We supply rental yards and small paving crews. They need a walk-behind plate compactor for soil, gravel and paving beds that one person can run and two can load.

1. It travels forward by itself, at 15 m/min or more on loose gravel; the operator only steers.
2. Centrifugal force is at least 11 kN, at 60 to 80 blows a second.
3. Each pass presses a flat strip at least 340 mm wide.
4. Dry mass is at most 105 kg. It can be lifted by one hook without tipping over.
5. For transport it fits a space 950 mm long, 650 mm wide and 750 mm high, without taking parts off.
6. In use the grip stands 900 to 1,200 mm above the ground and bears a 250 N push at its middle.
7. It takes the petrol engine we already service: 3.6 kW at 3,600 rpm, idling at 1,450. The side shaft is 20 mm, with a 5 mm key and an M8 end thread, 106 mm above the feet. The feet bolt down at 162 x 76 mm. The engine is 350 mm high.
8. It stands still at idle and takes up the drive between 1,800 and 2,400 rpm, on the throttle alone.
9. Hand-arm vibration at the grip is under 5 m/s².
10. Hands and clothing can't reach moving drive parts, from above or below.
11. The engine is protected from knocks on all sides.
12. Bearings under the vibrating load last 750 running hours, in dust and rain.
13. Drive parts that wear can be adjusted and changed on site with hand tools, with the engine left on the machine.
14. We plan 2,000 a year at a middle price: sturdy, not premium.

The maker is a steel fabricator that buys in its castings and forgings. Dedicated tools must pay back at this volume, and two fitters with hand tools and a hoist assemble each machine.

The designer's answer:

**What the brief fixes**

The engine gives 3,600 W / 377 rad/s = 9.5 N m at full speed. The worst loads are the rotating force (over 11 kN), a hoist load of about 930 N and 250 N on the grip.

**Keeping the shaking away from engine and hands**

1. *Two masses with rubber between them.* The plate and exciter form the lower half; the engine, cage and handle sit on a deck above. With everything bolted together, 12.6 kN on 95 kg would shake the engine at 133 m/s², or 14 g. Instead, four 60 x 55 mm rubber mounts carry the deck. At an assumed 150 N/mm each under about 47 kg, the deck's natural frequency is √(600,000/47)/2π = 18 Hz. At 70 Hz about 7% of the plate's motion passes.
2. *Mounts inclined at 47 degrees.* Upright mounts would be stiff against the hop and soft against push and pull on the handle. Inclined ones share compression and shear in both directions.
3. *A second rubber stage.* The handle pivots on rubber bushes and rests on polyurethane buffers.

**Making 11 kN from a 3,600 rpm engine**

4. *Belt drive, stepped up.* Driven directly, the chosen weight would give only 12.6 x (3,600/4,200)² = 9.3 kN, at the bottom of the frequency band. Pulleys of 112 and 96 mm give 4,200 rpm, or 70 Hz. A single A-section belt this short carries roughly 2 kW, so there are two.
5. *One eccentric shaft.* Its unbalance is 0.065 kg m, and 0.065 x 440² = 12.6 kN. The weight's 44 mm radius passes through the 90 mm bearing seats, so the housing is one casting with both seats bored in line.
6. *6308 bearings.* Each carries 6.3 kN, plus about 0.5 kN of belt pull on the pulley side. With a 42 kN rating, (42/6.8)³ million turns at 4,200 rpm is about 930 hours. A 6307, at 35 kN, gives about 540. The load runs round the outer rings, so they are pressed in; the shaft slides in the inner rings, with 1 mm of end float.
7. *Exciter 110 mm ahead of the plate's middle*, so that the nose lifts and the plate creeps forward.

**Spreading the force into the plate**

8. *8 mm pressed plate with two ribs.* The flat sole is about 410 x 379 mm, with ends turned up at 32 degrees and sides at 20. At the exciter the two 8 mm ribs are 44 mm deep: 2 x 8 x 44³/12 = 114,000 mm⁴, against 21,000 for the plate, even before the welds make them one section. A plain plate would need at least 15 mm to match, and some 14 kg more. The ribs run from lip to lip.
9. *Four M12 bolts of class 10.9* hold the housing to tapped pads. The force turns 101 mm above the feet, so it also tips the housing: each bolt sees up to √(3.2² + 4.4²) = 5.4 kN, far below its preload.

**Standing still at idle**

10. *Centrifugal clutch.* A hand-tensioned belt would need a second control. Three shoes are held in by springs preloaded to about 180 N and meet the drum after 1 mm, at 255 N, near 2,050 rpm. At 3,600 rpm they carry 3 x 0.3 x (255 x (3,600/2,050)² − 255) x 0.054 = 26 N m.
11. *The engine slides to set the belts.* Deck slots let it go 31 mm forward, which closes the pulley centres by 14 mm so that belts pass over the rims, and 36 mm back, which opens them by 20. An M8 x 90 screw pushes it.

**Lifting, folding and guarding**

12. *Cage of 28 x 2 mm tube.* Two hoops carry a lifting arch and two thinner tubes, 25 x 2 mm: a front rail and a rear bar. The silencer stands about 95 mm past the cage's legs, so the rear bar runs round it, 42 mm behind. With the engine 30 mm back, the silencer's corner still clears the bar's bend by over 4 mm; at the full 36 they would all but touch. Belts that need more than 30 mm must therefore be changed: by then the pulley centres have opened by 16 mm and the belts have stretched by 4%. The bar leaves the legs inward, and the handle's tubes swing past outside it. Taken as a simple beam, the arch sees 930 x 478/4 = 111 N m, or 112 MPa; a jerk of twice the weight stays under the 235 MPa yield.
13. *Handle that folds in the middle.* In one piece it would leave the machine about 1,220 mm long and 1,080 high. A hinge 402 mm up the handle from the pivot lets the upper part fold 118 degrees, onto the arch. Two knobs lock it and park in their own threads.
14. *Moulded belt guard.* It is 3 mm glass-filled nylon, closed toward the engine by a steel plate. Two screws release it, and it comes out between the cage's legs. For the hub to slide with the engine, the steel plate has a slot 111 mm long and 44 high, which would let fingers in to the drum. A 10 mm nylon shutter with a 36 mm hole for the hub covers it and ends 4 mm short of the engine's flange. Two M5 screws in slots, reached with the guard off, clamp it wherever the engine is set.

**How the pieces are made**

- Base plate: cut and pressed, with large corner radii and shallow sides.
- Deck: 5 mm steel, laser cut and folded at one bend radius, with its corners welded.
- Brackets, ribs, ears, stops: stock flat or plate, sawn or laser cut, then welded.
- Housing, covers, pulley, drum: cast iron, with machining stock on the seats.
- Eccentric shaft and hinge lugs: forged with draft; the shaft is then turned, hardened and ground.
- Clutch hub: turned from bar. Shoes: sintered to one outline along the pull.
- Cage and handles: tube, bent at two diameters or more, notched and welded.
- Guard: injection moulded with draft and even walls; steel sleeves take the screws' clamping.
- Shutter: cut from 10 mm nylon sheet, drilled and tapped.
- Bought: engine, bearings, seal, belts, mounts, buffers, knobs, grip, cable, linings, fasteners.

**Order of assembly**

1. Weld and coat the plate, deck, cage and handle frames.
2. Slide the shaft into the housing, press in the bearings by their outer rings, then fit gaskets, covers and pulley. The pulley's short bolt can't hold preload by stretch, so it gets wedge-locking washers. Fill with 0.1 litres of oil.
3. Bolt the exciter and mounts to the plate.
4. Screw the shutter loosely to the guard's steel plate, set the engine loosely on the deck with its shaft through the shutter, and lower the deck onto the mounts.
5. Fit the clutch and belts, tension the belts and tighten the engine, then centre the shutter on the hub and tighten it.
6. Fit cage, guard, lower handle, upper handle, knobs and throttle cable.

**Check against the brief**

1. Travel: to be tested.
2. Force and rate: met, 12.6 kN at 70 Hz.
3. Strip: met, about 379 mm flat.
4. Mass: met as drawn. The machine's pieces add up to about 95 kg of the 105, without the parts still missing under points 10 and 11. Lifting strength isn't shown with those parts and fuel: the arch is the most stressed tube, and a jerk of twice the weight brings it to 224 MPa now, but past yield from about 99 kg. It needs a thicker wall. Each mount hangs only about 115 N. How level it hangs is to be tested. Two people loading it would each lift about 48 kg, nearly twice the 25 usually advised; may they use a ramp?
5. Transport: met for size, about 835 x 575 x 660 mm. The two knobs have to be unscrewed for folding, but are then parked on the machine; the buyer must say whether that counts as taking parts off. The width includes the throttle lever, which at idle stands some 65 mm outside the cage.
6. Grip: met, about 1,065 mm high. At 250 N each handle tube sees 125 x 994 = 124 N m just above its stop plate, or 125 MPa of the 235 at yield. Each buffer takes 1.7 kN of its 2.5.
7. Engine: met. The clutch hub takes the 20 mm shaft, 5 mm key and M8 thread, the belts are laid out for a shaft 106 mm up, and the deck's slots suit feet at 162 x 76 mm. The engine's top, at 565 mm, stays below the hoops' 590.
8. Idle and take-up: met by calculation, 2,050 rpm. At idle the shoes pull with about 130 N against 180.
9. Hand-arm vibration: to be tested.
10. Guarding: missed. The guard covers the upper drive from outside, and its steel plate and shutter cover it toward the engine. But the lower pulley hangs 30 mm below the deck's skirt and can be reached from the side, between skirt and plate. Before release, a removable cover round the lower pulley and belts must close this gap. Still to be worked out is how it fits the 23 mm between the pulley and the front mount's bracket while the plate shakes under the deck, and how it comes off below the skirt.
11. Knocks: missed. In front, at the sides and behind the silencer the cage stops broad objects, but narrow ones can pass between its tubes. The cage needs closer rails all round. Their spacing and places have still to be worked out, so that the engine can still slide and be started, the belt guard still comes out and the handle still lifts and folds; they take some of the 10 kg left under the mass limit. The model still lacks these closer rails, as well as the lower cover from point 10.
12. Bearings: about 930 hours by rating; life and sealing to be tested.
13. Service: met for the belts and clutch, which two guard screws, two shutter screws, four engine nuts and one tension screw make accessible; the lower cover still to be added must come off with hand tools too. The exciter's bearings can't be reached this way. Question to the buyer: may these be changed in a workshop?
14. Price: not costed. Nor is it shown that the pressing, casting, forging and moulding tools pay back at 2,000 a year, or that two fitters can press in the bearings with hand tools; both have to be worked out along with the price.

One weak spot remains in the deck. Its corner seams must be welded through over their whole length. Even then I estimate up to 47 MPa rms under vibration. That is a swing of 133 MPa, and such welds endure only about 40 beyond 10 million blows, or 40 hours. The corners must be stiffened, with gussets or thicker sheet, until the swing is below that, and then pass a shake test. The same test must cover the belt guard's steel plate: alone with its shutter it would sway at roughly 80 Hz, near the exciter's 70, and the moulded guard has to steady it.

design.py (build123d, millimetres) builds the pieces and their assembly, and ends with product, the parts list, where each made piece names the folder of its shop programs. Its other words: bodies: what moves as one, the first standing still; joins: how the copies of a body hold; joints: a tree, each at 0 in the pose drawn; after: joints that move first; holds_by: the pair that keeps a setting, or hand, or load; stops: copies that meet at the end of a range; couples: gears, screws, belts and cables; springs: their two ends; cables: drawn only; order: each copy with the way it comes from, and how far; show: about six seconds of the product at work; comes_out: pulls right out; along: threaded on before the wire is fixed; in_place: wound, tied or threaded where it sits; yearly: how many are made in a year; spec: the ratings, loads, sizes and flows of such a product. Part 1 of 3:

FILE: design.py
"""Forward plate compactor, 95 kg. The nose points to -x, the belt guard lies at -y."""
import math

from build123d import *


def sin(angle): return math.sin(math.radians(angle))
def cos(angle): return math.cos(math.radians(angle))
def tan(angle): return math.tan(math.radians(angle))
def polar(r, angle): return (r * cos(angle), r * sin(angle))


UP = (Align.CENTER, Align.CENTER, Align.MIN)
DOWN = (Align.CENTER, Align.CENTER, Align.MAX)
SIDES = (-1, 1)
M4_CLEAR, M5_CLEAR, M6_CLEAR, M8_CLEAR, M10_CLEAR, M12_CLEAR = 4.5, 5.5, 6.4, 9, 11, 13.5

# Base plate
PLATE_L, PLATE_W, PLATE_T, PLATE_R = 624, 484, 8, 60
SOLE_L, SOLE_W, LIP_ANGLE, RIM_ANGLE = 444, 400, 32, 20
LIP_HOLE, LIP_HOLE_X, LIP_HOLE_Y = 12, 288, 214
BRACKET_W, BRACKET_T, BRACKET_END = 65, 12, 32
PAD_L, PAD_W, PAD_T = 176, 50, 16
RIB_END, RIB_NOSE, RIB_R = 284, 5, 300  # two ribs carry the exciter's force out to both lips: under 20 MPa at the plate's welds
RIB_TOP = [(190, 38), (-20, 64), (-215, 38)]  # x, height

# Deck
DECK_Z, DECK_L, DECK_W, DECK_T, DECK_R = 215, 387, 450, 5, 5
SLOPE, SLOPE_L, SKIRT_H, SEAM = 47, 124, 111, 0.5
SIGHT_D, SIGHT_AT = 50, (66, 22)
MOUNT_AT, MOUNT_Y, MOUNT_SLOT = 96, 167, 13
MOUNT_D, MOUNT_H = 60, 55
BELT_WINDOW = (-134, 48, -196, -140)  # from x, to x, from y, to y
ENGINE_SLIDE, NECK_SLOT, WELD_NUT_HOLE = (-31, 36), 9, 10.5  # the belts' centres close by 14 to fit them and open by 20 to tighten them
BLOCK_X, BLOCK_Y, BLOCK_T, BLOCK_W, BLOCK_H, TENSION_Z = -119, -86, 12, 32, 24, 13
TENSION_L = 90  # the screw stands out far enough to push the engine to the slots' end
EAR_R, EAR_FOOT, EAR_TOE = 24, 46, 178

# Engine: the usual side shaft, 20 with a 5 mm key and an M8 end thread, and feet 162 x 76
ENGINE_X, ENGINE_Y, CRANK_Z, CRANK_D, CRANK_L, CRANK_KEY_AT, CRANK_KEY_L = 3, -120, 106, 20, 53, 30, 32
ENGINE_FEET, ENGINE_FOOT_T = [(x, y) for x in (-66, 96) for y in (37, 113)], 19
ENGINE_TOE, ENGINE_BASE_L = -81, 192
SLIDE_X, SLIDE_L = ENGINE_X + sum(ENGINE_SLIDE) / 2, ENGINE_SLIDE[1] - ENGINE_SLIDE[0]
CYLINDER_LEAN, FAN_R, TANK_AT, TANK_SEAM = 25, 110, (-25, 92), 260

# Two V-belts, A section, 30 degrees off upright, in ISO 4183 grooves; 3600 rpm x 112 / 96 = 4200 rpm
DRIVE_D, DRIVEN_D, BELT_LENGTH = 112, 96, 780
GROOVE_W, GROOVE_ANGLE, GROOVE_TOP, GROOVE_DEPTH, GROOVE_PITCH, PULLEY_W = 11, 34, 3.3, 12, 15, 35
PULLEY_FROM = 21  # from the engine's flange
GROOVES = [(PULLEY_W + side * GROOVE_PITCH) / 2 for side in SIDES]
BELT_RUN = BELT_LENGTH - math.pi * (DRIVE_D + DRIVEN_D) / 2
BELT_CENTRES = (BELT_RUN + math.sqrt(BELT_RUN**2 - 2 * (DRIVE_D - DRIVEN_D) ** 2)) / 4

# Exciter, along its own z; two bearings 6308, lip seal 35 x 52 x 7, key DIN 6885 8 x 7
HOUSING_H, HOUSING_END, HOUSING_D, BARREL_D, CHAMBER_D, SEAT_L, DRAFT = 101, 122, 130, 116, 102, 28, 1.5
FOOT_T, FOOT_L, FOOT_W, FOOT_AT, FOOT_BOLTS, SPOT_D, FOOT_STOCK, SADDLE_L, SADDLE_T = 18, 176, 40, 54, 146, 26, 4.5, 76, 16
PLUGS = [(-33.5, 14), (-45.5, -14)]  # y, z: oil is filled to the upper hole's lip, 0.1 litres in which the weight dips, and drains from the lower
PLUG_D, PLUG_CORE, PLUG_THREAD, PLUG_FACE, PLUG_BOSS_D, CAST_FILLET = 12, 10.5, 14, 58, 22, 3
BEARING_D, BEARING_OD, BEARING_W, SHOULDER_AT, END_FLOAT = 40, 90, 23, 95, 1
# The load runs round the outer rings, so they are tight (P6); it stands still on the inner rings, so the shaft slides in them (g6)
SEAT_R, JOURNAL = (BEARING_OD - 0.03) / 2, (BEARING_D - 0.02) / 2
BEARING_AT, BEARING_END = SHOULDER_AT + END_FLOAT / 2, SHOULDER_AT + BEARING_W + END_FLOAT
WEIGHT_R, WEIGHT_W, WEIGHT_END, FORGE_DRAFT, CORE_D = 44, 84, 93, 6, 50
SEAL_D, SEAL_OD, SEAL_W, STUB_D = 35, 52, 7, 25
KEY_W, KEY_L, KEY_DEPTH, PULLEY_KEYWAY = 8, 25, 4, STUB_D / 2 + 3.3
COVER_T, COVER_PCD, COVER_THREAD, SPIGOT_L, SPIGOT_BORE, GASKET_T = 10, 110, 18, 4, 80, 0.5
END_WASHER_D, END_WASHER_T, END_THREAD = 32, 4, 20
LOCK_WASHER_T = 2.5  # the pulley's bolt is too short to keep its preload by stretch, so a wedge-locking pair holds it
EXCITER_Z = PLATE_T + PAD_T + HOUSING_H
BELT_DROP = DECK_Z + CRANK_Z - EXCITER_Z
EXCITER_X = ENGINE_X - math.sqrt(BELT_CENTRES**2 - BELT_DROP**2)
PULLEY_AT = PULLEY_FROM - ENGINE_Y
SHAFT_END, KEY_AT = PULLEY_AT + PULLEY_W - 1, PULLEY_AT + PULLEY_W / 2

# Clutch, along its own z from the engine's flange; two bearings 6006; the shoes bite at 2050 rpm and carry 26 N m at 3600
HUB_FROM, HUB_D, HUB_COLLAR, SPIDER_D, SPIDER_AT, SPIDER_FLAT, HUB_KEY, HUB_KEYWAY = 3, 30, 36, 76, 58, 21, 5, CRANK_D / 2 + 2.3
IDLER_AT, IDLER_W, IDLER_GAP, IDLER_OD, DRUM_BORE = 24, 13, 2, 55, 108
SHOES, SHOE_W, SHOE_STEM, SHOE_ARC, SHOE_RIM, SHOE_LIFT, SHOE_FLOOR, SHOE_POCKET, SHOE_HOLE = 3, 20, 20, 110, 13, 1, 3.5, 14.5, 8.5
LINING_T, LINING_ARC, LINING_AT = 3, 42, 31
SHOE_ANGLES = [30 + 360 * k / SHOES for k in range(SHOES)]
SPRING_WIRE, SPRING_OD, SPRING_COILS, SPRING_FREE, SHOULDER_L = 2.5, 13.6, 4, 24, 25
SPRING_FITTED, HUB_END, IDLER_END = SHOULDER_L - SHOE_FLOOR, SPIDER_AT + SHOE_W, IDLER_AT + 2 * IDLER_W + IDLER_GAP

# Belt guard
GUARD_FRONT, GUARD_REAR, GUARD_H, GUARD_LEAN, GUARD_Y, GUARD_DEPTH = -132, 138, 192, 16, -138, 83
GUARD_CORNER, GUARD_EDGE, GUARD_TUCK, GUARD_TUCK_H = 20, 8, 18, 28
GUARD_WALL, BACK_T, BACK_SLOT = 3, 4, 44  # a plate on the deck shuts its side toward the engine
SHUTTER_L, SHUTTER_DOWN, SHUTTER_UP, SHUTTER_T, SHUTTER_HOLE = 190, 27, 80, 10, 36  # it covers the hub's slot wherever the engine is set
SHUTTER_SCREWS, SHUTTER_AT = [(-35, 71), (55, 71)], ENGINE_Y - GUARD_Y - BACK_T - SHUTTER_T  # the screws clear the drum
GUARD_TOE, GUSSET_H, GUARD_SCREW = -170, 48, (-155, -173)  # unscrewed, the guard passes between the cage's legs
LIMITER_D, GUARD_LUG_Z, GUARD_LUG_L, GUARD_LUG_HOLE = 12, 140, 28, 16  # steel sleeves take the screws' load; the second screw is in the rear wall

# Cage
TUBE_D, RAIL_D, BEND_R = 28, 25, 60
TUBE_WALL = 2
HOOP_X, HOOP_FOOT, HOOP_TOP, HOOP_FLAT, HOOP_BOLT, VENT_D = 170, 169, 576, 40, 188, 4
HOOP_Y = DECK_W / 2 + TUBE_D / 2
RAIL_ANGLE, RAIL_COPE, RAIL_SHORT = 35, 30, 9
ARCH_X, ARCH_ANGLE, ARCH_R, ARCH_SHORT = -15, 16, 110, 7
BAR_Z, BAR_Y, BAR_REACH, BAR_SHORT = 470, 165, 165, 8  # round the silencer, even with the engine slid back by 30, and inside the handle's swing

# Handle, along its own x from the pivot
PIVOT_X, HANDLE_ANGLE, HANDLE_LIFT, LOWER_Y = 225, 52, 25, 202
EYE_D, EYE_BORE, EYE_L, SLEEVE_D, SLEEVE_BORE, SLEEVE_L, EYE_SHORT = 32, 27, 34, 16, 11, 36, 10
BUSH_D, BUSH_BORE = EYE_BORE + 0.6, SLEEVE_D + 0.2  # the rubber is squeezed into the eye
STOP_AT, STOP_D, STOP_L, STOP_REACH = 78, 32, 16, 85
BUFFER_H, BUFFER_STUD, CUP_D, CUP_H, HEEL_R, HEEL_REACH = 16, 12, 28, 8, 52, 60  # 250 N on the grip squeezes the buffers by 2 of their free 8
CROSSBAR_AT, CROSSBAR_SHORT, HINGE_AT, KNOB_AT, FOLD = 346, 8, 402, 49, 118.5
LUG_T, LUG_CLEAR, LUG_RAMP, LUG_COLLAR, LUG_SPIGOT, LUG_SPIGOT_D = 11, 22, 6, 4, 20, 23.4
LUG_HOLE, LUG_BORE = 10.5, 10.2  # M10 passes a lug with the fine clearance of ISO 273; the upper lug turns on the hinge bolt in a closer bore
KNOB_STUD, KNOB_PITCH = 25, 1.5  # M10: it clamps the upper lug to the lower one, and is taken out to fold the handle
FOLD_STOP_L, FOLD_STOP_T = 25, 8  # the unfolded handle lies on these, with the knobs' holes in line
HANDLE_L, GRIP_FROM, GRIP_D, GRIP_BORE = 1079, 992, 34, 27
LUG_END = LUG_CLEAR + LUG_RAMP + LUG_COLLAR
UPPER_Y, LOWER_END, UPPER_FROM = LOWER_Y + LUG_T, HINGE_AT - LUG_END, HINGE_AT + KNOB_AT + LUG_END - 4
PIVOT_OFF, PIVOT_ALONG = (PIVOT_X - DECK_L / 2) * sin(SLOPE), (PIVOT_X - DECK_L / 2) * cos(SLOPE)

# Throttle, about the middle of its band; z points outboard, where it clears the cage when the handle is folded
THROTTLE_AT, BAND_T, BAND_W, BAND_WRAP, BAND_GAP, BAND_SCREW, BAND_END = 930, 2, 16, 146, 3, 26, 33
LEVER_PIVOT, LEVER_ANGLE, LEVER_L, LEVER_W, LEVER_HUB, LEVER_T, HOLDER_T = (26, 31), 22, 76, 10, 14, 3, 3
FRICTION_T, DISC_T, DISC_H = 1.6, 0.7, 0.8  # the disc spring is 1.0 high when free: 590 N, 0.9 N m of friction
LEVER_RANGE, WIRE_AT, CRANK_W = (-10, 75), polar(20, 75), 8  # full to idle: 26 of wire
STOP_HEAD_D, STOP_SCREW_R, STOP_SCREW_ANGLE = 7, 13.5, 200
TAB_X, TAB_Z, TAB_W, TAB_L, TAB_HOLE_AT, ADJUSTER_OUT, ADJUSTER_L = -16, 44, 14, 20, 13, 7, 16
CABLE_D, TIES = 5, (365, 491)

# Places
HANDLE = Location((PIVOT_X, 0, DECK_Z), (0, -HANDLE_ANGLE, 0))
REAR_SLOPE = Location((DECK_L / 2, 0, DECK_Z), (0, SLOPE, 0))
MOUNTS = [Rot(0, 0, end) * REAR_SLOPE * Pos(MOUNT_AT, side * MOUNT_Y, 0) for end in (180, 0) for side in SIDES]
ENGINE = Pos(ENGINE_X, ENGINE_Y, DECK_Z)
CLUTCH = ENGINE * Location((0, 0, CRANK_Z), (90, 0, 0))
SHOE_PLACES = [CLUTCH * Location((0, 0, SPIDER_AT + SHOE_W / 2), (0, 0, angle)) for angle in SHOE_ANGLES]
EXCITER = Location((EXCITER_X, 0, EXCITER_Z), (90, 0, 0))
PLUG_PLACES = [Location((-PLUG_FACE, y, z), (0, -90, 0)) for y, z in PLUGS]
GUARD = Location((0, GUARD_Y, DECK_Z), (90, 0, 0))
GUARD_LUG = Location((GUARD_REAR - GUARD_WALL, GUARD_LUG_Z, 0), (0, -DRAFT, 0))
GUARD_SEATS = [GUARD.inverse() * Pos(*GUARD_SCREW, DECK_Z), GUARD_LUG * Location((0, 0, GUARD_LUG_HOLE), (0, 90, 0))]
THROTTLE = HANDLE * Location((THROTTLE_AT, UPPER_Y, 0), (-90, 0, 0))
TAB = THROTTLE * Location((TAB_X, HOLDER_T / 2 - TAB_HOLE_AT, TAB_Z), (0, -90, 0))
COVER_BOLTS = [polar(COVER_PCD / 2, 45 + 90 * k) for k in range(4)]
FOOT_HOLES = [(a * FOOT_BOLTS / 2, b * FOOT_AT) for a in SIDES for b in SIDES]
BRACKET_FACE = DECK_T + MOUNT_H
LIP_HOLES = [Location((LIP_HOLE_X, side * LIP_HOLE_Y, (LIP_HOLE_X - SOLE_L / 2) * tan(LIP_ANGLE)), (0, -LIP_ANGLE, 0)) for side in SIDES]


def revolved(profile):
    """A round body about z from its half section (radius, z)."""
    with BuildPart() as body:
        with BuildSketch(Plane.XZ):
            Polygon(*profile, align=None)
        revolve(axis=Axis.Z)
    return body.part


def ring(bore, outside, length):
    return revolved([(bore / 2, 0), (outside / 2, 0), (outside / 2, length), (bore / 2, length)])


def bent_tube(corners, outside, bore, radius=BEND_R):
    """A tube through its corner points."""
    with BuildPart() as tube:
        with BuildLine() as path:
            FilletPolyline(*corners, radius=radius)
        with BuildSketch(Plane(corners[0], z_dir=Vector(corners[1]) - Vector(corners[0]))):
            Circle(outside / 2)
            Circle(bore / 2, mode=Mode.SUBTRACT)
        sweep(path=path.wire())
    return tube.part


def tangent(point, r, side):
    """Where a line from the point touches a circle about the origin."""
    return polar(r, math.degrees(math.atan2(point[1], point[0]) + side * math.acos(r / math.hypot(*point))))


# ---- Lower assembly

def dish(inset, height=90):
    """The solid that the plate wraps: its underside at inset 0, its upper side at inset PLATE_T."""
    with BuildPart() as body:
        for z in (inset, height):
            with BuildSketch(Plane.XY.offset(z)):
                Rectangle(*[sole + 2 * (z - inset / cos(a)) / tan(a) for sole, a in ((SOLE_L, LIP_ANGLE), (SOLE_W, RIM_ANGLE))])
        loft(ruled=True)
        fillet(body.edges() - body.edges().group_by(Axis.Z)[-1], PLATE_R - inset)
    return body.part


def make_base_plate():
    with BuildPart() as plate:
        add(dish(0))
        add(dish(PLATE_T), mode=Mode.SUBTRACT)
        Box(PLATE_L, PLATE_W, 160, mode=Mode.INTERSECT)
        with Locations(*LIP_HOLES):
            Hole(LIP_HOLE / 2)
    return plate.part


BRACKET_MITRE = 90 - SLOPE - LIP_ANGLE
LIP_TOP = Plane((SOLE_L / 2, 0, PLATE_T / cos(LIP_ANGLE)), z_dir=(-sin(LIP_ANGLE), 0, cos(LIP_ANGLE)))
BRACKET_L = LIP_TOP.to_local_coords((MOUNTS[-1] * Pos(0, 0, -BRACKET_FACE - BRACKET_T / 2)).position).Z / cos(BRACKET_MITRE)


def make_mount_bracket():
    with BuildPart() as bracket:
        with BuildSketch(Plane.XZ):
            lean = BRACKET_T / 2 * tan(BRACKET_MITRE)  # its foot lies flat on the lip
            Polygon((-BRACKET_END, 0), (-BRACKET_END, -BRACKET_T), (BRACKET_L - lean, -BRACKET_T), (BRACKET_L + lean, 0), align=None)
        extrude(amount=BRACKET_W / 2, both=True)
        Hole(M12_CLEAR / 2)
    return bracket.part


def make_exciter_pad():
    with BuildPart() as pad:
        Box(PAD_L, PAD_W, PAD_T, align=UP)
        with GridLocations(FOOT_BOLTS, 0, 2, 1):
            Hole(12 / 2)
    return pad.part


def make_plate_rib():
    knee = SOLE_L / 2 - PLATE_T * tan(LIP_ANGLE / 2)
    toe = PLATE_T + (RIB_END - knee) * tan(LIP_ANGLE)
    with BuildPart() as rib:
        with BuildSketch() as side:
            Polygon((-RIB_END, toe), (-knee, PLATE_T), (knee, PLATE_T), (RIB_END, toe), (RIB_END, toe + RIB_NOSE), *RIB_TOP, (-RIB_END, toe + RIB_NOSE), align=None)
            fillet(side.vertices().filter_by_position(Axis.X, 1 - RIB_END, RIB_END - 1).filter_by(lambda v: v.Y > PLATE_T + 1), RIB_R)
            fillet(side.vertices().group_by(Axis.Y)[0], PLATE_R - PLATE_T)
        extrude(amount=PLATE_T)
    return rib.part


def housing_casting(stock=0.0):
    """The housing's outside, parted on x = 0, with stock on its end rings and plug bosses and under its feet."""
    seat, end = HOUSING_END - SEAT_L, HOUSING_END + stock
    half = [(BARREL_D / 2, seat - 14), (HOUSING_D / 2 + stock, seat + 2 * stock), (HOUSING_D / 2 + stock, end), (0, end + 2.5 * stock)]
    with BuildPart() as body:
        add(revolved([(r, -z) for r, z in half[::-1]] + half))
        for low, high, length, width in ((-FOOT_STOCK, FOOT_T + FOOT_STOCK, FOOT_L, FOOT_W), (FOOT_T, HOUSING_H - 40, SADDLE_L, SADDLE_T)):
            with BuildSketch(Plane.YZ):
                with Locations(*[((low + high) / 2 - HOUSING_H, side * FOOT_AT) for side in SIDES]):
                    Rectangle(high - low, width)
            extrude(amount=length / 2, both=True, taper=DRAFT)
        fillet(body.edges(Select.NEW), CAST_FILLET)  # where the saddles meet the feet and the barrel
        with Locations(*PLUG_PLACES):
            with Locations((0, 0, stock)):
                Cone(PLUG_BOSS_D / 2 + PLUG_FACE * tan(1), PLUG_BOSS_D / 2 - stock * tan(1), PLUG_FACE + stock, align=DOWN)
        fillet(body.edges(Select.NEW), 2)
    return body.part


def housing_room(stock=0.0, reach=HOUSING_END):
    half = [(CHAMBER_D / 2, HOUSING_END - SEAT_L - 14), (SEAT_R - stock, HOUSING_END - SEAT_L - 2 + 2 * stock), (SEAT_R - stock, reach), (0, reach + stock)]
    return revolved([(r, -z) for r, z in half[::-1]] + half)


def make_exciter_housing():
    with BuildPart() as housing:
        add(housing_casting())
        split(bisect_by=Plane.ZX.offset(-HOUSING_H))
        add(housing_room(), mode=Mode.SUBTRACT)
        chamfer(housing.edges().filter_by(GeomType.CIRCLE).filter_by(lambda e: abs(e.radius - SEAT_R) < 0.01 and abs(e.arc_center.Z) > HOUSING_END - 1), 1)
        with Locations(Plane.ZX.offset(FOOT_T - HOUSING_H)):
            with Locations(*[(z, x) for x, z in FOOT_HOLES]):
                Cylinder(SPOT_D / 2, 5, align=UP, mode=Mode.SUBTRACT)
                Cylinder(M12_CLEAR / 2, FOOT_T, align=DOWN, mode=Mode.SUBTRACT)
        with Locations(Plane.XY.offset(HOUSING_END), Plane.YX.offset(HOUSING_END)):
            with Locations(*COVER_BOLTS):
                add(blind_thread(COVER_THREAD), mode=Mode.SUBTRACT)
        with Locations(*PLUG_PLACES):  # M12 x 1.5 for DIN 910 plugs, reached from the front over the lip
            CounterBoreHole(PLUG_CORE / 2, PLUG_D / 2, PLUG_THREAD, PLUG_FACE)
    return housing.part


def blind_thread(depth):
    """An M8 thread down from z = 0, with the drilled hole that runs on under it."""
    return revolved([(0, 0), (0, -depth - 6), (3.4, -depth - 4), (3.4, -depth), (4, -depth), (4, 0)])


def drafted_ends(low, high):
    """The room between two ends of a forging that fall away from the parting, y = 0."""
    fall = CORE_D * tan(FORGE_DRAFT)
    with BuildPart() as room:
        with BuildSketch(Plane.YZ):
            Polygon((0, high), (-CORE_D, high - fall), (-CORE_D, low + fall), (0, low), (CORE_D, low + fall), (CORE_D, high - fall), align=None)
        extrude(amount=CORE_D, both=True)
    return room.part


def eccentric_weight():
    with BuildPart() as weight:
        with BuildSketch() as section:
            Circle(WEIGHT_R)
            flank = WEIGHT_W / 2 - CORE_D * tan(FORGE_DRAFT)  # its flanks pass through a bearing's seat with room to spare
            Polygon((-WEIGHT_W / 2, 0), (-flank, -CORE_D), (flank, -CORE_D), (WEIGHT_W / 2, 0), align=None, mode=Mode.INTERSECT)
            Circle(CORE_D / 2)
            fillet(section.vertices().filter_by(lambda v: abs(abs(v.X) - CORE_D / 2) < 0.01), 4)
        extrude(amount=WEIGHT_END, both=True)
        add(drafted_ends(-WEIGHT_END, WEIGHT_END), mode=Mode.INTERSECT)
    return weight.part

SHAFT_DRIVE = [(STUB_D / 2 - 1, SHAFT_END), (STUB_D / 2 - 0.01, SHAFT_END - 1), (STUB_D / 2 - 0.01, PULLEY_AT), (SEAL_D / 2 - 1.5, PULLEY_AT), (SEAL_D / 2, PULLEY_AT - 4),
               (SEAL_D / 2, BEARING_END), (JOURNAL - 1, BEARING_END), (JOURNAL, BEARING_END - 1), (JOURNAL, SHOULDER_AT), (CORE_D / 2, SHOULDER_AT)]
SHAFT_TAIL = [(r, -z) for r, z in SHAFT_DRIVE[-4:]]


def make_eccentric_shaft():
    with BuildPart() as shaft:
        add(revolved([(0, -BEARING_END), *SHAFT_TAIL, *SHAFT_DRIVE[::-1], (0, SHAFT_END)]))
        add(eccentric_weight())  # 0.065 kg m: 12.6 kN at 4200 rpm
        with BuildSketch(Plane.ZX.offset(STUB_D / 2 - KEY_DEPTH)):
            with Locations((KEY_AT, 0)):
                SlotOverall(KEY_L, KEY_W)
        extrude(amount=KEY_DEPTH, mode=Mode.SUBTRACT)
        with Locations((0, 0, SHAFT_END)):
            add(blind_thread(END_THREAD), mode=Mode.SUBTRACT)
    return shaft.part


COVER_OUTSIDE = [(SPIGOT_BORE / 2, -SPIGOT_L), (BEARING_OD / 2 - 0.55, -SPIGOT_L), (BEARING_OD / 2 - 0.05, 0.5 - SPIGOT_L), (BEARING_OD / 2 - 0.05, 0),
                 (HOUSING_D / 2, 0), (HOUSING_D / 2, COVER_T - 1), (HOUSING_D / 2 - 1, COVER_T)]
SEAL_SEAT = [(SEAL_OD / 2 + 0.4, 0), (SEAL_OD / 2, 1), (SEAL_OD / 2, SEAL_W + 0.5), (SEAL_D / 2 + 2.5, SEAL_W + 0.5), (SEAL_D / 2 + 2.5, COVER_T)]


def cover(inside):
    with BuildPart() as lid:
        add(revolved(COVER_OUTSIDE + inside))
        with Locations(*COVER_BOLTS):
            Hole(M8_CLEAR / 2)
    return lid.part

def make_blind_cover(): return cover([(0, COVER_T), (0, 0), (SPIGOT_BORE / 2, 0)])
def make_seal_cover(): return cover([*SEAL_SEAT[::-1], (SPIGOT_BORE / 2, 0)])


def make_gasket():
    with BuildPart() as gasket:
        add(ring(BEARING_OD + 1, HOUSING_D, GASKET_T))
        with Locations(*COVER_BOLTS):
            Hole(M8_CLEAR / 2)
    return gasket.part


def groove_half(depth): return GROOVE_W / 2 + (GROOVE_TOP - depth) * tan(GROOVE_ANGLE / 2)


def grooved_rim(pitch_d, start, end):
    r = pitch_d / 2 + GROOVE_TOP
    vees = [(r - depth, start + z + side * groove_half(depth)) for z in GROOVES for depth, side in ((0, -1), (GROOVE_DEPTH, -1), (GROOVE_DEPTH, 1), (0, 1))]
    return [(r - 0.5, start), (r, start + 0.5), *vees, (r, end - 0.5), (r - 0.5, end)]


def make_exciter_pulley():
    with BuildPart() as pulley:
        add(revolved([(STUB_D / 2, 0.5), (STUB_D / 2 + 0.5, 0), *grooved_rim(DRIVEN_D, 0, PULLEY_W), (STUB_D / 2, PULLEY_W)]))
        Box(KEY_W, PULLEY_KEYWAY, PULLEY_W, align=(Align.CENTER, Align.MIN, Align.MIN), mode=Mode.SUBTRACT)
    return pulley.part


def make_end_washer(): return ring(M8_CLEAR, END_WASHER_D, END_WASHER_T)


# ---- Deck

TOP_X, TOP_Y = DECK_L / 2 - (DECK_R + DECK_T) * tan(SLOPE / 2), DECK_W / 2 - DECK_R - DECK_T
SLOPE_Y, SLOPE_START = DECK_W / 2 - DECK_T - SEAM, DECK_L / 2 - TOP_X
SKIRT_TOP, NOSE = DECK_R + DECK_T, (DECK_L / 2 + SLOPE_L * cos(SLOPE), SLOPE_L * sin(SLOPE))
SKIRT = [(DECK_L / 2 + SKIRT_TOP / tan(SLOPE), SKIRT_TOP), NOSE, (NOSE[0] - (SKIRT_H - NOSE[1]) * tan(SLOPE), SKIRT_H)]  # x, depth under the top


def deck_top():
    with BuildSketch() as top:
        Rectangle(2 * TOP_X, 2 * TOP_Y)
        x0, x1, y0, y1 = BELT_WINDOW
        with Locations(((x0 + x1) / 2, (y0 + y1) / 2)):
            RectangleRounded(x1 - x0, y1 - y0, 6, mode=Mode.SUBTRACT)
        with Locations(*[(SLIDE_X + x, ENGINE_Y + y) for x, y in ENGINE_FEET]):
            SlotCenterToCenter(SLIDE_L + NECK_SLOT / 2, NECK_SLOT, mode=Mode.SUBTRACT)
        with Locations(GUARD_SCREW):
            Circle(WELD_NUT_HOLE / 2, mode=Mode.SUBTRACT)
    return top.sketch


def deck_slope(front):
    """A sloping end, x down the slope from the corner."""
    with BuildSketch() as slope:
        with Locations((SLOPE_START, 0)):
            Rectangle(SLOPE_L - SLOPE_START, 2 * SLOPE_Y, align=(Align.MIN, Align.CENTER))
        with Locations(*[(SLOPE_L, side * MOUNT_Y) for side in SIDES]):
            SlotCenterToCenter(2 * (SLOPE_L - MOUNT_AT), MOUNT_SLOT, mode=Mode.SUBTRACT)
        if front:
            with Locations(SIGHT_AT):
                Circle(SIGHT_D / 2, mode=Mode.SUBTRACT)
    return slope.sketch


def deck_skirt():
    """A side, y down from the top."""
    with BuildSketch() as skirt:
        Polygon(*SKIRT, *[(-x, y) for x, y in SKIRT[::-1]], align=None)
        with Locations(*[(side * HOOP_X, DECK_Z - HOOP_BOLT) for side in SIDES]):
            Circle(M10_CLEAR / 2, mode=Mode.SUBTRACT)
    return skirt.sketch


def fold(radius, thickness, angle, length):
    """A bend about z, from the y axis toward +x."""
    with BuildPart() as bend:
        with BuildSketch(Plane.YZ):
            with Locations((radius + thickness / 2, 0)):
                Rectangle(thickness, length)
        revolve(axis=-Axis.Z, revolution_arc=angle)
    return bend.part


def make_deck():
    with BuildPart() as deck:  # the four corner seams are welded through, over their whole length; their bend reliefs stay open
        extrude(Pos(0, 0, DECK_Z) * deck_top(), amount=-DECK_T)
        for turn in (0, 180):
            end = Rot(0, 0, turn)
            add(end * Location((TOP_X, 0, DECK_Z - SKIRT_TOP), (90, 0, 0)) * fold(DECK_R, DECK_T, SLOPE, 2 * TOP_Y))
            extrude(end * REAR_SLOPE * deck_slope(turn), amount=-DECK_T)
            add(end * Rot(0, 0, 90) * Location((TOP_Y, 0, DECK_Z - SKIRT_TOP), (90, 0, 0)) * fold(DECK_R, DECK_T, 90, 2 * TOP_X))
            extrude(end * Location((0, DECK_W / 2, DECK_Z), (-90, 0, 0)) * deck_skirt(), amount=-DECK_T)
    return deck.part


def ear(base):
    """A lug round the handle's pivot that stands on the given line of the deck (x, depth)."""
    base = [(x - PIVOT_X, -depth) for x, depth in [*base, (DECK_L / 2 + EAR_FOOT * cos(SLOPE), EAR_FOOT * sin(SLOPE))]]
    with BuildPart() as lug:
        with BuildSketch():
            with BuildLine():
                sides = Polyline(tangent(base[0], EAR_R, -1), *base, tangent(base[-1], EAR_R, 1))
                TangentArc(sides @ 1, polar(EAR_R, 90 - SLOPE), tangent=sides % 1)
                RadiusArc(polar(EAR_R, 90 - SLOPE), sides @ 0, -EAR_R)
            make_face()
            Circle(M10_CLEAR / 2, mode=Mode.SUBTRACT)
        extrude(amount=DECK_T)
    return lug.part


def make_inner_ear(): return ear([(EAR_TOE, 0), (DECK_L / 2, 0)])
def make_outer_ear(): return ear([(TOP_X + 1, SKIRT_TOP), SKIRT[0]])


def make_tension_block():
    with BuildPart() as block:
        Box(BLOCK_T, BLOCK_W, BLOCK_H, align=UP)
        with Locations(Location((0, 0, TENSION_Z), (0, 90, 0))):
            Hole(8 / 2)
    return block.part


# ---- Clutch

HUB_R, CLIP_R, CLIP_W = (HUB_D + 0.01) / 2, 14.3, 1.6  # seat k5; groove for a DIN 471 circlip 30
HUB_OUTSIDE = [(HUB_R - 0.5, HUB_FROM), (HUB_R, HUB_FROM + 0.5), (HUB_R, IDLER_END), (HUB_COLLAR / 2, IDLER_END), (HUB_COLLAR / 2, SPIDER_AT), (SPIDER_D / 2, SPIDER_AT),
               (SPIDER_D / 2, HUB_END)]
SLOT_W, SLOT_R = SHOE_STEM + 0.3, 4


def make_clutch_hub():
    with BuildPart() as hub:
        add(revolved([(CRANK_D / 2, HUB_FROM), *HUB_OUTSIDE, (CRANK_D / 2, HUB_END)]))
        with Locations((0, 0, IDLER_AT - CLIP_W)):
            add(ring(2 * CLIP_R, HUB_D + 1, CLIP_W), mode=Mode.SUBTRACT)
        with BuildSketch(Plane.XY.offset(SPIDER_AT)):
            with PolarLocations(SPIDER_FLAT, SHOES, start_angle=SHOE_ANGLES[0]):
                RectangleRounded(SPIDER_D / 2, SLOT_W, SLOT_R, align=(Align.MIN, Align.CENTER))
        extrude(amount=SHOE_W, mode=Mode.SUBTRACT)
        with Locations((0, 0, SPIDER_AT + SHOE_W / 2)):
            with PolarLocations(SPIDER_FLAT / 2, SHOES, start_angle=SHOE_ANGLES[0]):
                Cylinder(6 / 2, SPIDER_FLAT, rotation=(0, 90, 0), mode=Mode.SUBTRACT)
        Box(HUB_KEY, HUB_KEYWAY, HUB_END, align=(Align.CENTER, Align.MIN, Align.MIN), mode=Mode.SUBTRACT)
    return hub.part


def shoe_outline():
    """At rest; its linings have the drum's radius once it has slid out."""
    with BuildSketch() as outline:
        with Locations((-SHOE_LIFT, 0)):
            Circle(DRUM_BORE / 2 - LINING_T)
            Circle(DRUM_BORE / 2 - SHOE_RIM, mode=Mode.SUBTRACT)
            Polygon((0, 0), polar(DRUM_BORE, -SHOE_ARC / 2), polar(DRUM_BORE, SHOE_ARC / 2), align=None, mode=Mode.INTERSECT)
        with Locations((SPIDER_FLAT, 0)):
            Rectangle(DRUM_BORE / 2 - SPIDER_FLAT - SHOE_RIM, SHOE_STEM, align=(Align.MIN, Align.CENTER))
        fillet(outline.vertices().filter_by(lambda v: v.X > SPIDER_FLAT + 0.1 and abs(v.Y) > 1), 1.5)
        fillet(outline.vertices().filter_by(lambda v: abs(v.X - SPIDER_FLAT) < 0.01), SLOT_R + 0.5)
    return outline.sketch


def make_clutch_shoe():
    with BuildPart() as shoe:
        extrude(shoe_outline(), amount=SHOE_W / 2, both=True)
        with Locations(Plane.YZ.offset(SPIDER_FLAT + SHOE_FLOOR)):
            Cylinder(SHOE_POCKET / 2, DRUM_BORE, align=UP, mode=Mode.SUBTRACT)
            Hole(SHOE_HOLE / 2)
    return shoe.part


def make_shoe_lining():
    with BuildPart() as lining:
        with BuildSketch(Plane.XZ):
            with Locations(((DRUM_BORE - LINING_T) / 2, 0)):
                Rectangle(LINING_T, SHOE_W)
        revolve(axis=Axis.Z, revolution_arc=LINING_ARC)
    return lining.part


def make_bearing_spacer(): return ring(HUB_D + 0.4, HUB_COLLAR + 1, IDLER_GAP)
def make_clutch_spring(): return ring(SPRING_OD - 2 * SPRING_WIRE, SPRING_OD, SPRING_FITTED)


DRUM_END, DRUM_FLOOR, BORE_CLIP_R, BORE_CLIP_W = HUB_END + 1, SPIDER_AT - 1.5, 29, 2.15  # groove for a DIN 472 circlip 55
BORE_CLIP_AT, IDLER_SEAT = IDLER_AT + IDLER_W, (IDLER_OD - 0.005) / 2  # seat K7
DRUM_INSIDE = [(DRUM_BORE / 2, DRUM_END), (DRUM_BORE / 2, DRUM_FLOOR), (IDLER_SEAT + 0.5, DRUM_FLOOR), (IDLER_SEAT, DRUM_FLOOR - 0.5), (IDLER_SEAT, IDLER_AT),
               (IDLER_OD / 2 - 2.5, IDLER_AT), (IDLER_OD / 2 - 2.5, PULLEY_FROM)]


def make_clutch_drum():
    with BuildPart() as drum:
        add(revolved(grooved_rim(DRIVE_D, PULLEY_FROM, DRUM_END) + DRUM_INSIDE))
        with Locations((0, 0, BORE_CLIP_AT)):
            add(ring(IDLER_OD - 1, 2 * BORE_CLIP_R, BORE_CLIP_W), mode=Mode.SUBTRACT)
    return drum.part


# ---- Belt guard: x and y as seen from the side, z from its rim outward

def guard_outline(inset=0.0, low=0.0):
    front = lambda y: (GUARD_FRONT + inset / cos(GUARD_LEAN) + y * tan(GUARD_LEAN), y)
    with BuildSketch() as side:
        Polygon(front(low), (GUARD_REAR - inset, low), (GUARD_REAR - inset, GUARD_H - inset), front(GUARD_H - inset), align=None)
        fillet(side.vertices().group_by(Axis.Y)[-1], GUARD_CORNER - inset)
    return side.sketch


def make_guard_back():
    with BuildPart() as back:
        with BuildSketch():
            add(guard_outline())
            with Locations((SLIDE_X, CRANK_Z)):
                SlotCenterToCenter(SLIDE_L, BACK_SLOT, mode=Mode.SUBTRACT)
            with Locations(*[(SLIDE_X + x, CRANK_Z + y) for x, y in SHUTTER_SCREWS]):
                SlotCenterToCenter(SLIDE_L, M5_CLEAR, mode=Mode.SUBTRACT)
        extrude(amount=BACK_T)
    return back.part


def make_hub_shutter():
    """x and y from the crank's axis."""
    with BuildPart() as shutter:
        with BuildSketch():
            with Locations((0, (SHUTTER_UP - SHUTTER_DOWN) / 2)):
                RectangleRounded(SHUTTER_L, SHUTTER_UP + SHUTTER_DOWN, 8)
            Circle(SHUTTER_HOLE / 2, mode=Mode.SUBTRACT)
            with Locations(*SHUTTER_SCREWS):
                Circle(5 / 2, mode=Mode.SUBTRACT)  # tapped M5
        extrude(amount=SHUTTER_T)
    return shutter.part


def make_guard_lug():
    """It leans with the guard's rear wall."""
    with BuildPart() as lug:
        with BuildSketch(Plane.XZ):
            Polygon((0, 0), (0, GUARD_LUG_L), (-BLOCK_T, GUARD_LUG_L), (-BLOCK_T, BLOCK_T * tan(DRAFT)), align=None)
        extrude(amount=BLOCK_W / 2, both=True)
        with Locations(Location((0, 0, GUARD_LUG_HOLE), (0, 90, 0))):
            Hole(8 / 2)
    return lug.part


def guard_body(inset=0.0):
    with BuildPart() as body:
        extrude(guard_outline(inset, -30), amount=GUARD_DEPTH - inset, taper=DRAFT)
        fillet(body.faces().sort_by(Axis.Z)[-1].edges().filter_by(lambda e: e.center().Y > 0), GUARD_EDGE - inset)
        tuck = Vector(0, -GUARD_TUCK, GUARD_TUCK_H).normalized()  # the side tucks in to the deck
        split(bisect_by=Plane(Vector(0, GUARD_TUCK_H, GUARD_DEPTH) - tuck * inset, z_dir=tuck), keep=Keep.BOTTOM)
    return body.part


def guard_outside():
    heel, far, seat = GUARD_FRONT + GUSSET_H * tan(GUARD_LEAN) + 1, GUARD_DEPTH - GUARD_TUCK, GUARD_Y - GUARD_SCREW[1]
    with BuildPart() as guard:
        add(guard_body())
        with BuildSketch():
            Polygon((GUARD_TOE, -1), (heel, -1), (heel, GUSSET_H), (GUARD_TOE, GUARD_WALL + 1), align=None)
        extrude(amount=GUARD_WALL, dir=(0, 0, 1))
        with BuildSketch(Plane.ZX):
            Polygon((0, GUARD_TOE), (far, GUARD_TOE + 2), (far, heel + 2), (0, heel + 2), align=None)
        foot = extrude(amount=2 * GUARD_WALL, dir=(0, 1, 0), mode=Mode.PRIVATE)
        with BuildSketch(Plane.YZ):  # drafted, but for the washer's seat
            Polygon((0, 0), (GUARD_WALL + 0.7, 0), (GUARD_WALL, seat - 8), (GUARD_WALL, seat + 8), (GUARD_WALL - 0.5, far), (0, far), align=None)
        add(foot & extrude(amount=GUARD_H, both=True, mode=Mode.PRIVATE))
        split(bisect_by=Plane.ZX)
    return guard.part


def make_belt_guard():
    with BuildPart() as guard:
        add(guard_outside())
        add(guard_body(GUARD_WALL), mode=Mode.SUBTRACT)
        with Locations(*GUARD_SEATS):
            Cylinder(LIMITER_D / 2, 3 * GUARD_WALL, mode=Mode.SUBTRACT)
    return guard.part


# ---- Cage

FLAT_W, FLAT_RUN = math.pi * (TUBE_D - TUBE_WALL) / 2 + TUBE_WALL, 1.2 * TUBE_D  # the press gives the feet a short run-out
RAIL_AT = (BEND_R - HOOP_X - BEND_R * cos(RAIL_ANGLE), HOOP_TOP - BEND_R + BEND_R * sin(RAIL_ANGLE))
RAIL_END, ARCH_END = HOOP_Y + (RAIL_COPE - TUBE_D) / 2 - 0.3, HOOP_Y - ARCH_SHORT * cos(ARCH_ANGLE)
ARCH = [(0, -ARCH_END, ARCH_SHORT * sin(ARCH_ANGLE)), (0, 0, HOOP_Y * tan(ARCH_ANGLE)), (0, ARCH_END, ARCH_SHORT * sin(ARCH_ANGLE))]


def make_cage_hoop():
    flat, full = HOOP_FOOT + HOOP_FLAT, HOOP_FOOT + HOOP_FLAT + FLAT_RUN
    with BuildPart() as hoop:
        add(bent_tube([(-HOOP_X, 0, full), (-HOOP_X, 0, HOOP_TOP), (HOOP_X, 0, HOOP_TOP), (HOOP_X, 0, full)], TUBE_D, TUBE_D - 2 * TUBE_WALL))
        for x in (-HOOP_X, HOOP_X):
            for wall, mode in ((0, Mode.ADD), (TUBE_WALL, Mode.SUBTRACT)):  # the foot is pressed flat toward the deck
                with BuildSketch(Plane((x, TUBE_D / 2 - TUBE_WALL, flat))):
                    SlotOverall(FLAT_W - 2 * wall, max(2 * (TUBE_WALL - wall), 0.1))
                with BuildSketch(Plane((x, 0, full))):
                    Circle(TUBE_D / 2 - wall)
                loft(ruled=True, mode=mode)
            with BuildSketch(Plane((x, TUBE_D / 2 - TUBE_WALL, HOOP_FOOT))):
                SlotOverall(FLAT_W, 2 * TUBE_WALL)
            extrude(amount=HOOP_FLAT)
            with Locations(Location((x, 0, HOOP_BOLT), (90, 0, 0))):
                Hole(M10_CLEAR / 2)
        with Locations((0, 0, HOOP_TOP)):
            Cylinder(VENT_D / 2, TUBE_D, align=DOWN, mode=Mode.SUBTRACT)  # lets the air out in the coating oven
    return hoop.part


def coped_tube(d, start, end, cope_d, copes):
    """A straight tube along x, notched to lie on tubes that run along y."""
    with BuildPart() as tube:
        add(Location((start, 0, 0), (0, 90, 0)) * ring(d - 2 * TUBE_WALL, d, end - start))
        with Locations(*[Location((x, 0, 0), (90, 0, 0)) for x in copes]):
            Hole(cope_d / 2)
    return tube.part


def make_front_rail(): return coped_tube(RAIL_D, RAIL_SHORT - RAIL_END, RAIL_END - RAIL_SHORT, RAIL_COPE, (-RAIL_END, RAIL_END))


def make_rear_bar():
    """It leaves the hoops' rear legs inward, then runs back and round the silencer."""
    with BuildPart() as bar:
        with BuildLine() as path:
            root = Line((0, BAR_SHORT - HOOP_Y), (0, -BAR_Y - BEND_R))
            turn = JernArc(root @ 1, root % 1, BEND_R, -90)
            flank = Line(turn @ 1, (BAR_REACH - BEND_R, -BAR_Y))
            corner = JernArc(flank @ 1, flank % 1, BEND_R, 90)
            Line(corner @ 1, (BAR_REACH, 0))
        with BuildSketch(Plane((0, BAR_SHORT - HOOP_Y, 0), z_dir=(0, 1, 0))):
            Circle(RAIL_D / 2)
            Circle(RAIL_D / 2 - TUBE_WALL, mode=Mode.SUBTRACT)
        sweep(path=path.wire())
        mirror(about=Plane.XZ)
        with Locations(*[(0, side * HOOP_Y, 0) for side in SIDES]):
            Hole(TUBE_D / 2)
    return bar.part


def make_lifting_arch():
    with BuildPart() as arch:
        add(bent_tube(ARCH, TUBE_D, TUBE_D - 2 * TUBE_WALL, ARCH_R))
        with Locations(*[Location((0, side * HOOP_Y, 0), (0, 90, 0)) for side in SIDES]):
            Hole(TUBE_D / 2)
    return arch.part


# ---- Handle

def make_handle_tube(): return coped_tube(TUBE_D, EYE_SHORT, LOWER_END, EYE_D, (0,))
def make_crossbar(): return coped_tube(RAIL_D, CROSSBAR_SHORT - LOWER_Y, LOWER_Y - CROSSBAR_SHORT, TUBE_D, (-LOWER_Y, LOWER_Y))
def make_pivot_eye(): return ring(EYE_BORE, EYE_D, EYE_L)
def make_pivot_bush(): return ring(BUSH_BORE, BUSH_D, SLEEVE_L - 0.4)
def make_pivot_sleeve(): return ring(SLEEVE_BORE, SLEEVE_D, SLEEVE_L)

STOP_TOP = BUFFER_H + STOP_L - PIVOT_OFF


def make_stop_plate():
    """x runs down the rear slope from the pivot."""
    tube = HANDLE_ANGLE + SLOPE
    under = lambda s: (s * cos(tube) + TUBE_D / 2 * sin(tube), s * sin(tube) - TUBE_D / 2 * cos(tube))
    with BuildPart() as plate:
        with BuildSketch():
            Polygon((0, 0), (STOP_AT - STOP_D / 2, 0), (STOP_AT - STOP_D / 2, STOP_TOP), (STOP_AT + 6, STOP_TOP), under(STOP_REACH), under(0), align=None)
            Circle(EYE_D / 2, mode=Mode.SUBTRACT)
        extrude(amount=DECK_T)
    return plate.part


def make_heel_plate():
    # x runs up the tube; its lower edge lies on the deck when the handle is lifted
    toe = polar(HEEL_R, 180 - HANDLE_ANGLE - HANDLE_LIFT)
    with BuildPart() as plate:
        with BuildSketch():
            Polygon((0, 0), (0, TUBE_D / 2), (HEEL_REACH, TUBE_D / 2), (toe[0] + 12, toe[1]), toe, align=None)
            Circle(EYE_D / 2, mode=Mode.SUBTRACT)
        extrude(amount=DECK_T)
    return plate.part


def make_stop_boss(): return revolved([(3, 0), (CUP_D / 2, 0), (CUP_D / 2, -CUP_H), (STOP_D / 2, -CUP_H), (STOP_D / 2, STOP_L), (3, STOP_L)])


def lug_forging(root, way):
    """A round plug, pressed to a tongue that runs from the root along way * x over the hinge and knob holes."""
    tip = KNOB_AT if way > 0 else 0
    at = lambda back: root - way * back
    with BuildPart() as lug:
        with BuildSketch() as half:
            with BuildLine():
                Polyline((tip, TUBE_D / 2), (at(LUG_RAMP + LUG_COLLAR - 1), TUBE_D / 2), (at(LUG_RAMP + LUG_COLLAR), LUG_SPIGOT_D / 2),
                         (at(LUG_RAMP + LUG_COLLAR + LUG_SPIGOT - 5), LUG_SPIGOT_D / 2),
                         (at(LUG_RAMP + LUG_COLLAR + LUG_SPIGOT), 0), (tip + way * TUBE_D / 2, 0))
                RadiusArc((tip + way * TUBE_D / 2, 0), (tip, TUBE_D / 2), -way * TUBE_D / 2)
            make_face()
        revolve(axis=Axis.X)
        with BuildSketch():
            for side in SIDES:
                Polygon((at(LUG_RAMP), side * TUBE_D / 2), (root, side * LUG_T / 2), (tip + way * TUBE_D, side * LUG_T / 2), (tip + way * TUBE_D, side * TUBE_D),
                        (at(LUG_RAMP), side * TUBE_D), align=None)
        extrude(amount=TUBE_D, both=True, mode=Mode.SUBTRACT)
    return lug.part


LOWER_ROOT, UPPER_ROOT = -LUG_CLEAR, UPPER_FROM - HINGE_AT - LUG_RAMP - LUG_COLLAR


def hinge_lug(root, way, hinge_hole, knob_hole):
    with BuildPart() as body:
        add(lug_forging(root, way))
        with BuildSketch(Plane.XZ):
            Circle(hinge_hole / 2)
            with Locations((KNOB_AT, 0)):
                Circle(knob_hole / 2)
        extrude(amount=LUG_T, both=True, mode=Mode.SUBTRACT)
    return body.part


def make_lower_lug(): return hinge_lug(LOWER_ROOT, 1, LUG_HOLE, 10)  # tapped M10
def make_upper_lug(): return hinge_lug(UPPER_ROOT, -1, LUG_BORE, LUG_HOLE)


def make_fold_stop():
    with BuildPart() as stop:
        Box(FOLD_STOP_L, 2 * LUG_T, FOLD_STOP_T, align=DOWN)
    return stop.part


def handle_bow(start): return [(start, -UPPER_Y, 0), (HANDLE_L, -UPPER_Y, 0), (HANDLE_L, UPPER_Y, 0), (start, UPPER_Y, 0)]
def make_upper_handle(): return bent_tube(handle_bow(UPPER_FROM), TUBE_D, TUBE_D - 2 * TUBE_WALL)
def make_grip(): return bent_tube(handle_bow(GRIP_FROM), GRIP_D, GRIP_BORE)

# ---- Throttle

BAND_R = (TUBE_D + BAND_T) / 2
BAND_TURN = BAND_WRAP - 90
BAND_FLAT = (BAND_R * sin(BAND_WRAP) - 1.5 * BAND_T * (1 - cos(BAND_TURN)) - (BAND_GAP + BAND_T) / 2) / sin(BAND_TURN)


def make_throttle_band():
    with BuildPart() as band:
        with BuildLine(Plane.YZ) as middle:
            wrap = CenterArc((0, 0), BAND_R, 90, BAND_WRAP)
            flat = PolarLine(wrap @ 1, BAND_FLAT, direction=wrap % 1)
            back = JernArc(flat @ 1, flat % 1, 1.5 * BAND_T, -BAND_TURN)
            Line(back @ 1, (-(BAND_GAP + BAND_T) / 2, -BAND_END))
        with BuildSketch(Plane.ZX):
            with Locations((BAND_R, 0)):
                Rectangle(BAND_T, BAND_W)
        sweep(path=middle.wire())
        mirror(about=Plane.XZ)
        with Locations(Location((0, 0, -BAND_SCREW), (90, 0, 0))):
            Hole(M5_CLEAR / 2)
    return band.part


TAB_ROOT = TAB_X + 2 * HOLDER_T
STOP_SCREW = tuple(a + b for a, b in zip(LEVER_PIVOT, polar(STOP_SCREW_R, STOP_SCREW_ANGLE)))


def throttle_plate_face():
    foot = (TUBE_D + 2 * BAND_T) / 2
    with BuildSketch() as face:
        Polygon((-BAND_W / 2, foot), (BAND_W / 2, foot), (LEVER_PIVOT[0] + 9, foot + 6), (LEVER_PIVOT[0] + 9, LEVER_PIVOT[1] + 8),
                (TAB_ROOT + 8, TAB_Z + TAB_W / 2), (TAB_ROOT, TAB_Z + TAB_W / 2), (TAB_ROOT, TAB_Z - TAB_W / 2), (-BAND_W / 2, TAB_Z - TAB_W / 2), align=None)
        fillet(face.vertices().group_by(Axis.X)[-1], 6)
        with Locations(LEVER_PIVOT):
            Circle(M6_CLEAR / 2, mode=Mode.SUBTRACT)
        with Locations(STOP_SCREW):
            Circle(M4_CLEAR / 2, mode=Mode.SUBTRACT)
    return face.sketch


def make_throttle_plate():
    with BuildPart() as plate:
        extrude(throttle_plate_face(), amount=HOLDER_T, dir=(0, 0, 1))
        add(Location((TAB_ROOT, TAB_Z, 2 * HOLDER_T), (-90, 0, 0)) * Rot(0, 0, 90) * fold(HOLDER_T, HOLDER_T, 90, TAB_W))
        with Locations((TAB_X, TAB_Z, 2 * HOLDER_T)):
            Box(HOLDER_T, TAB_W, TAB_L - 2 * HOLDER_T, align=(Align.MIN, Align.CENTER, Align.MIN))
        with Locations(Location((TAB_X, TAB_Z, TAB_HOLE_AT), (0, 90, 0))):
            Cylinder(M6_CLEAR / 2, 3 * HOLDER_T, mode=Mode.SUBTRACT)  # for the cable's M6 adjuster
    return plate.part


def make_throttle_lever():
    with BuildPart() as lever:
        with BuildSketch() as outline:
            Circle(LEVER_HUB)
            SlotCenterPoint(polar(LEVER_L / 2, LEVER_ANGLE), polar(LEVER_L - LEVER_W / 2, LEVER_ANGLE), LEVER_W)
            SlotCenterPoint(Vector(WIRE_AT) / 2, WIRE_AT, CRANK_W)
            fillet(outline.vertices().filter_by(lambda v: v.Y > 0.1 and abs(math.hypot(v.X, v.Y) - LEVER_HUB) < 0.01), 1.5)
            Circle(M6_CLEAR / 2, mode=Mode.SUBTRACT)
            swing = CenterArc((0, 0), STOP_SCREW_R, STOP_SCREW_ANGLE - LEVER_RANGE[1] + 1, LEVER_RANGE[1] - LEVER_RANGE[0] - 2, mode=Mode.PRIVATE)
            SlotArc(swing, STOP_HEAD_D + 0.5, mode=Mode.SUBTRACT)  # the notch's ends meet a screw's head at idle and at full speed
            with Locations(WIRE_AT):
                Circle(3 / 2, mode=Mode.SUBTRACT)  # for the cable's hooked end
        extrude(amount=LEVER_T)
    return lever.part


# ---- The engine, bought as one unit: feet on z = 0, flange on y = 0

CRANK_PLANE = Plane((0, 0, CRANK_Z), (1, 0, 0), (0, -1, 0))
BORE_PLANE = Plane((0, 58, CRANK_Z), (0, 1, 0), (cos(CYLINDER_LEAN), 0, sin(CYLINDER_LEAN)))
SWITCH_PLANE = Plane((-FAN_R * cos(32), 153, CRANK_Z + FAN_R * sin(32)), (0, 1, 0), (-cos(32), 0, sin(32)))
TANK_FLOOR, TANK_TOP, SILENCER_FLOOR, CLEANER_FLOOR, CLEANER_TOP = 212, 326, 231, 228, 330
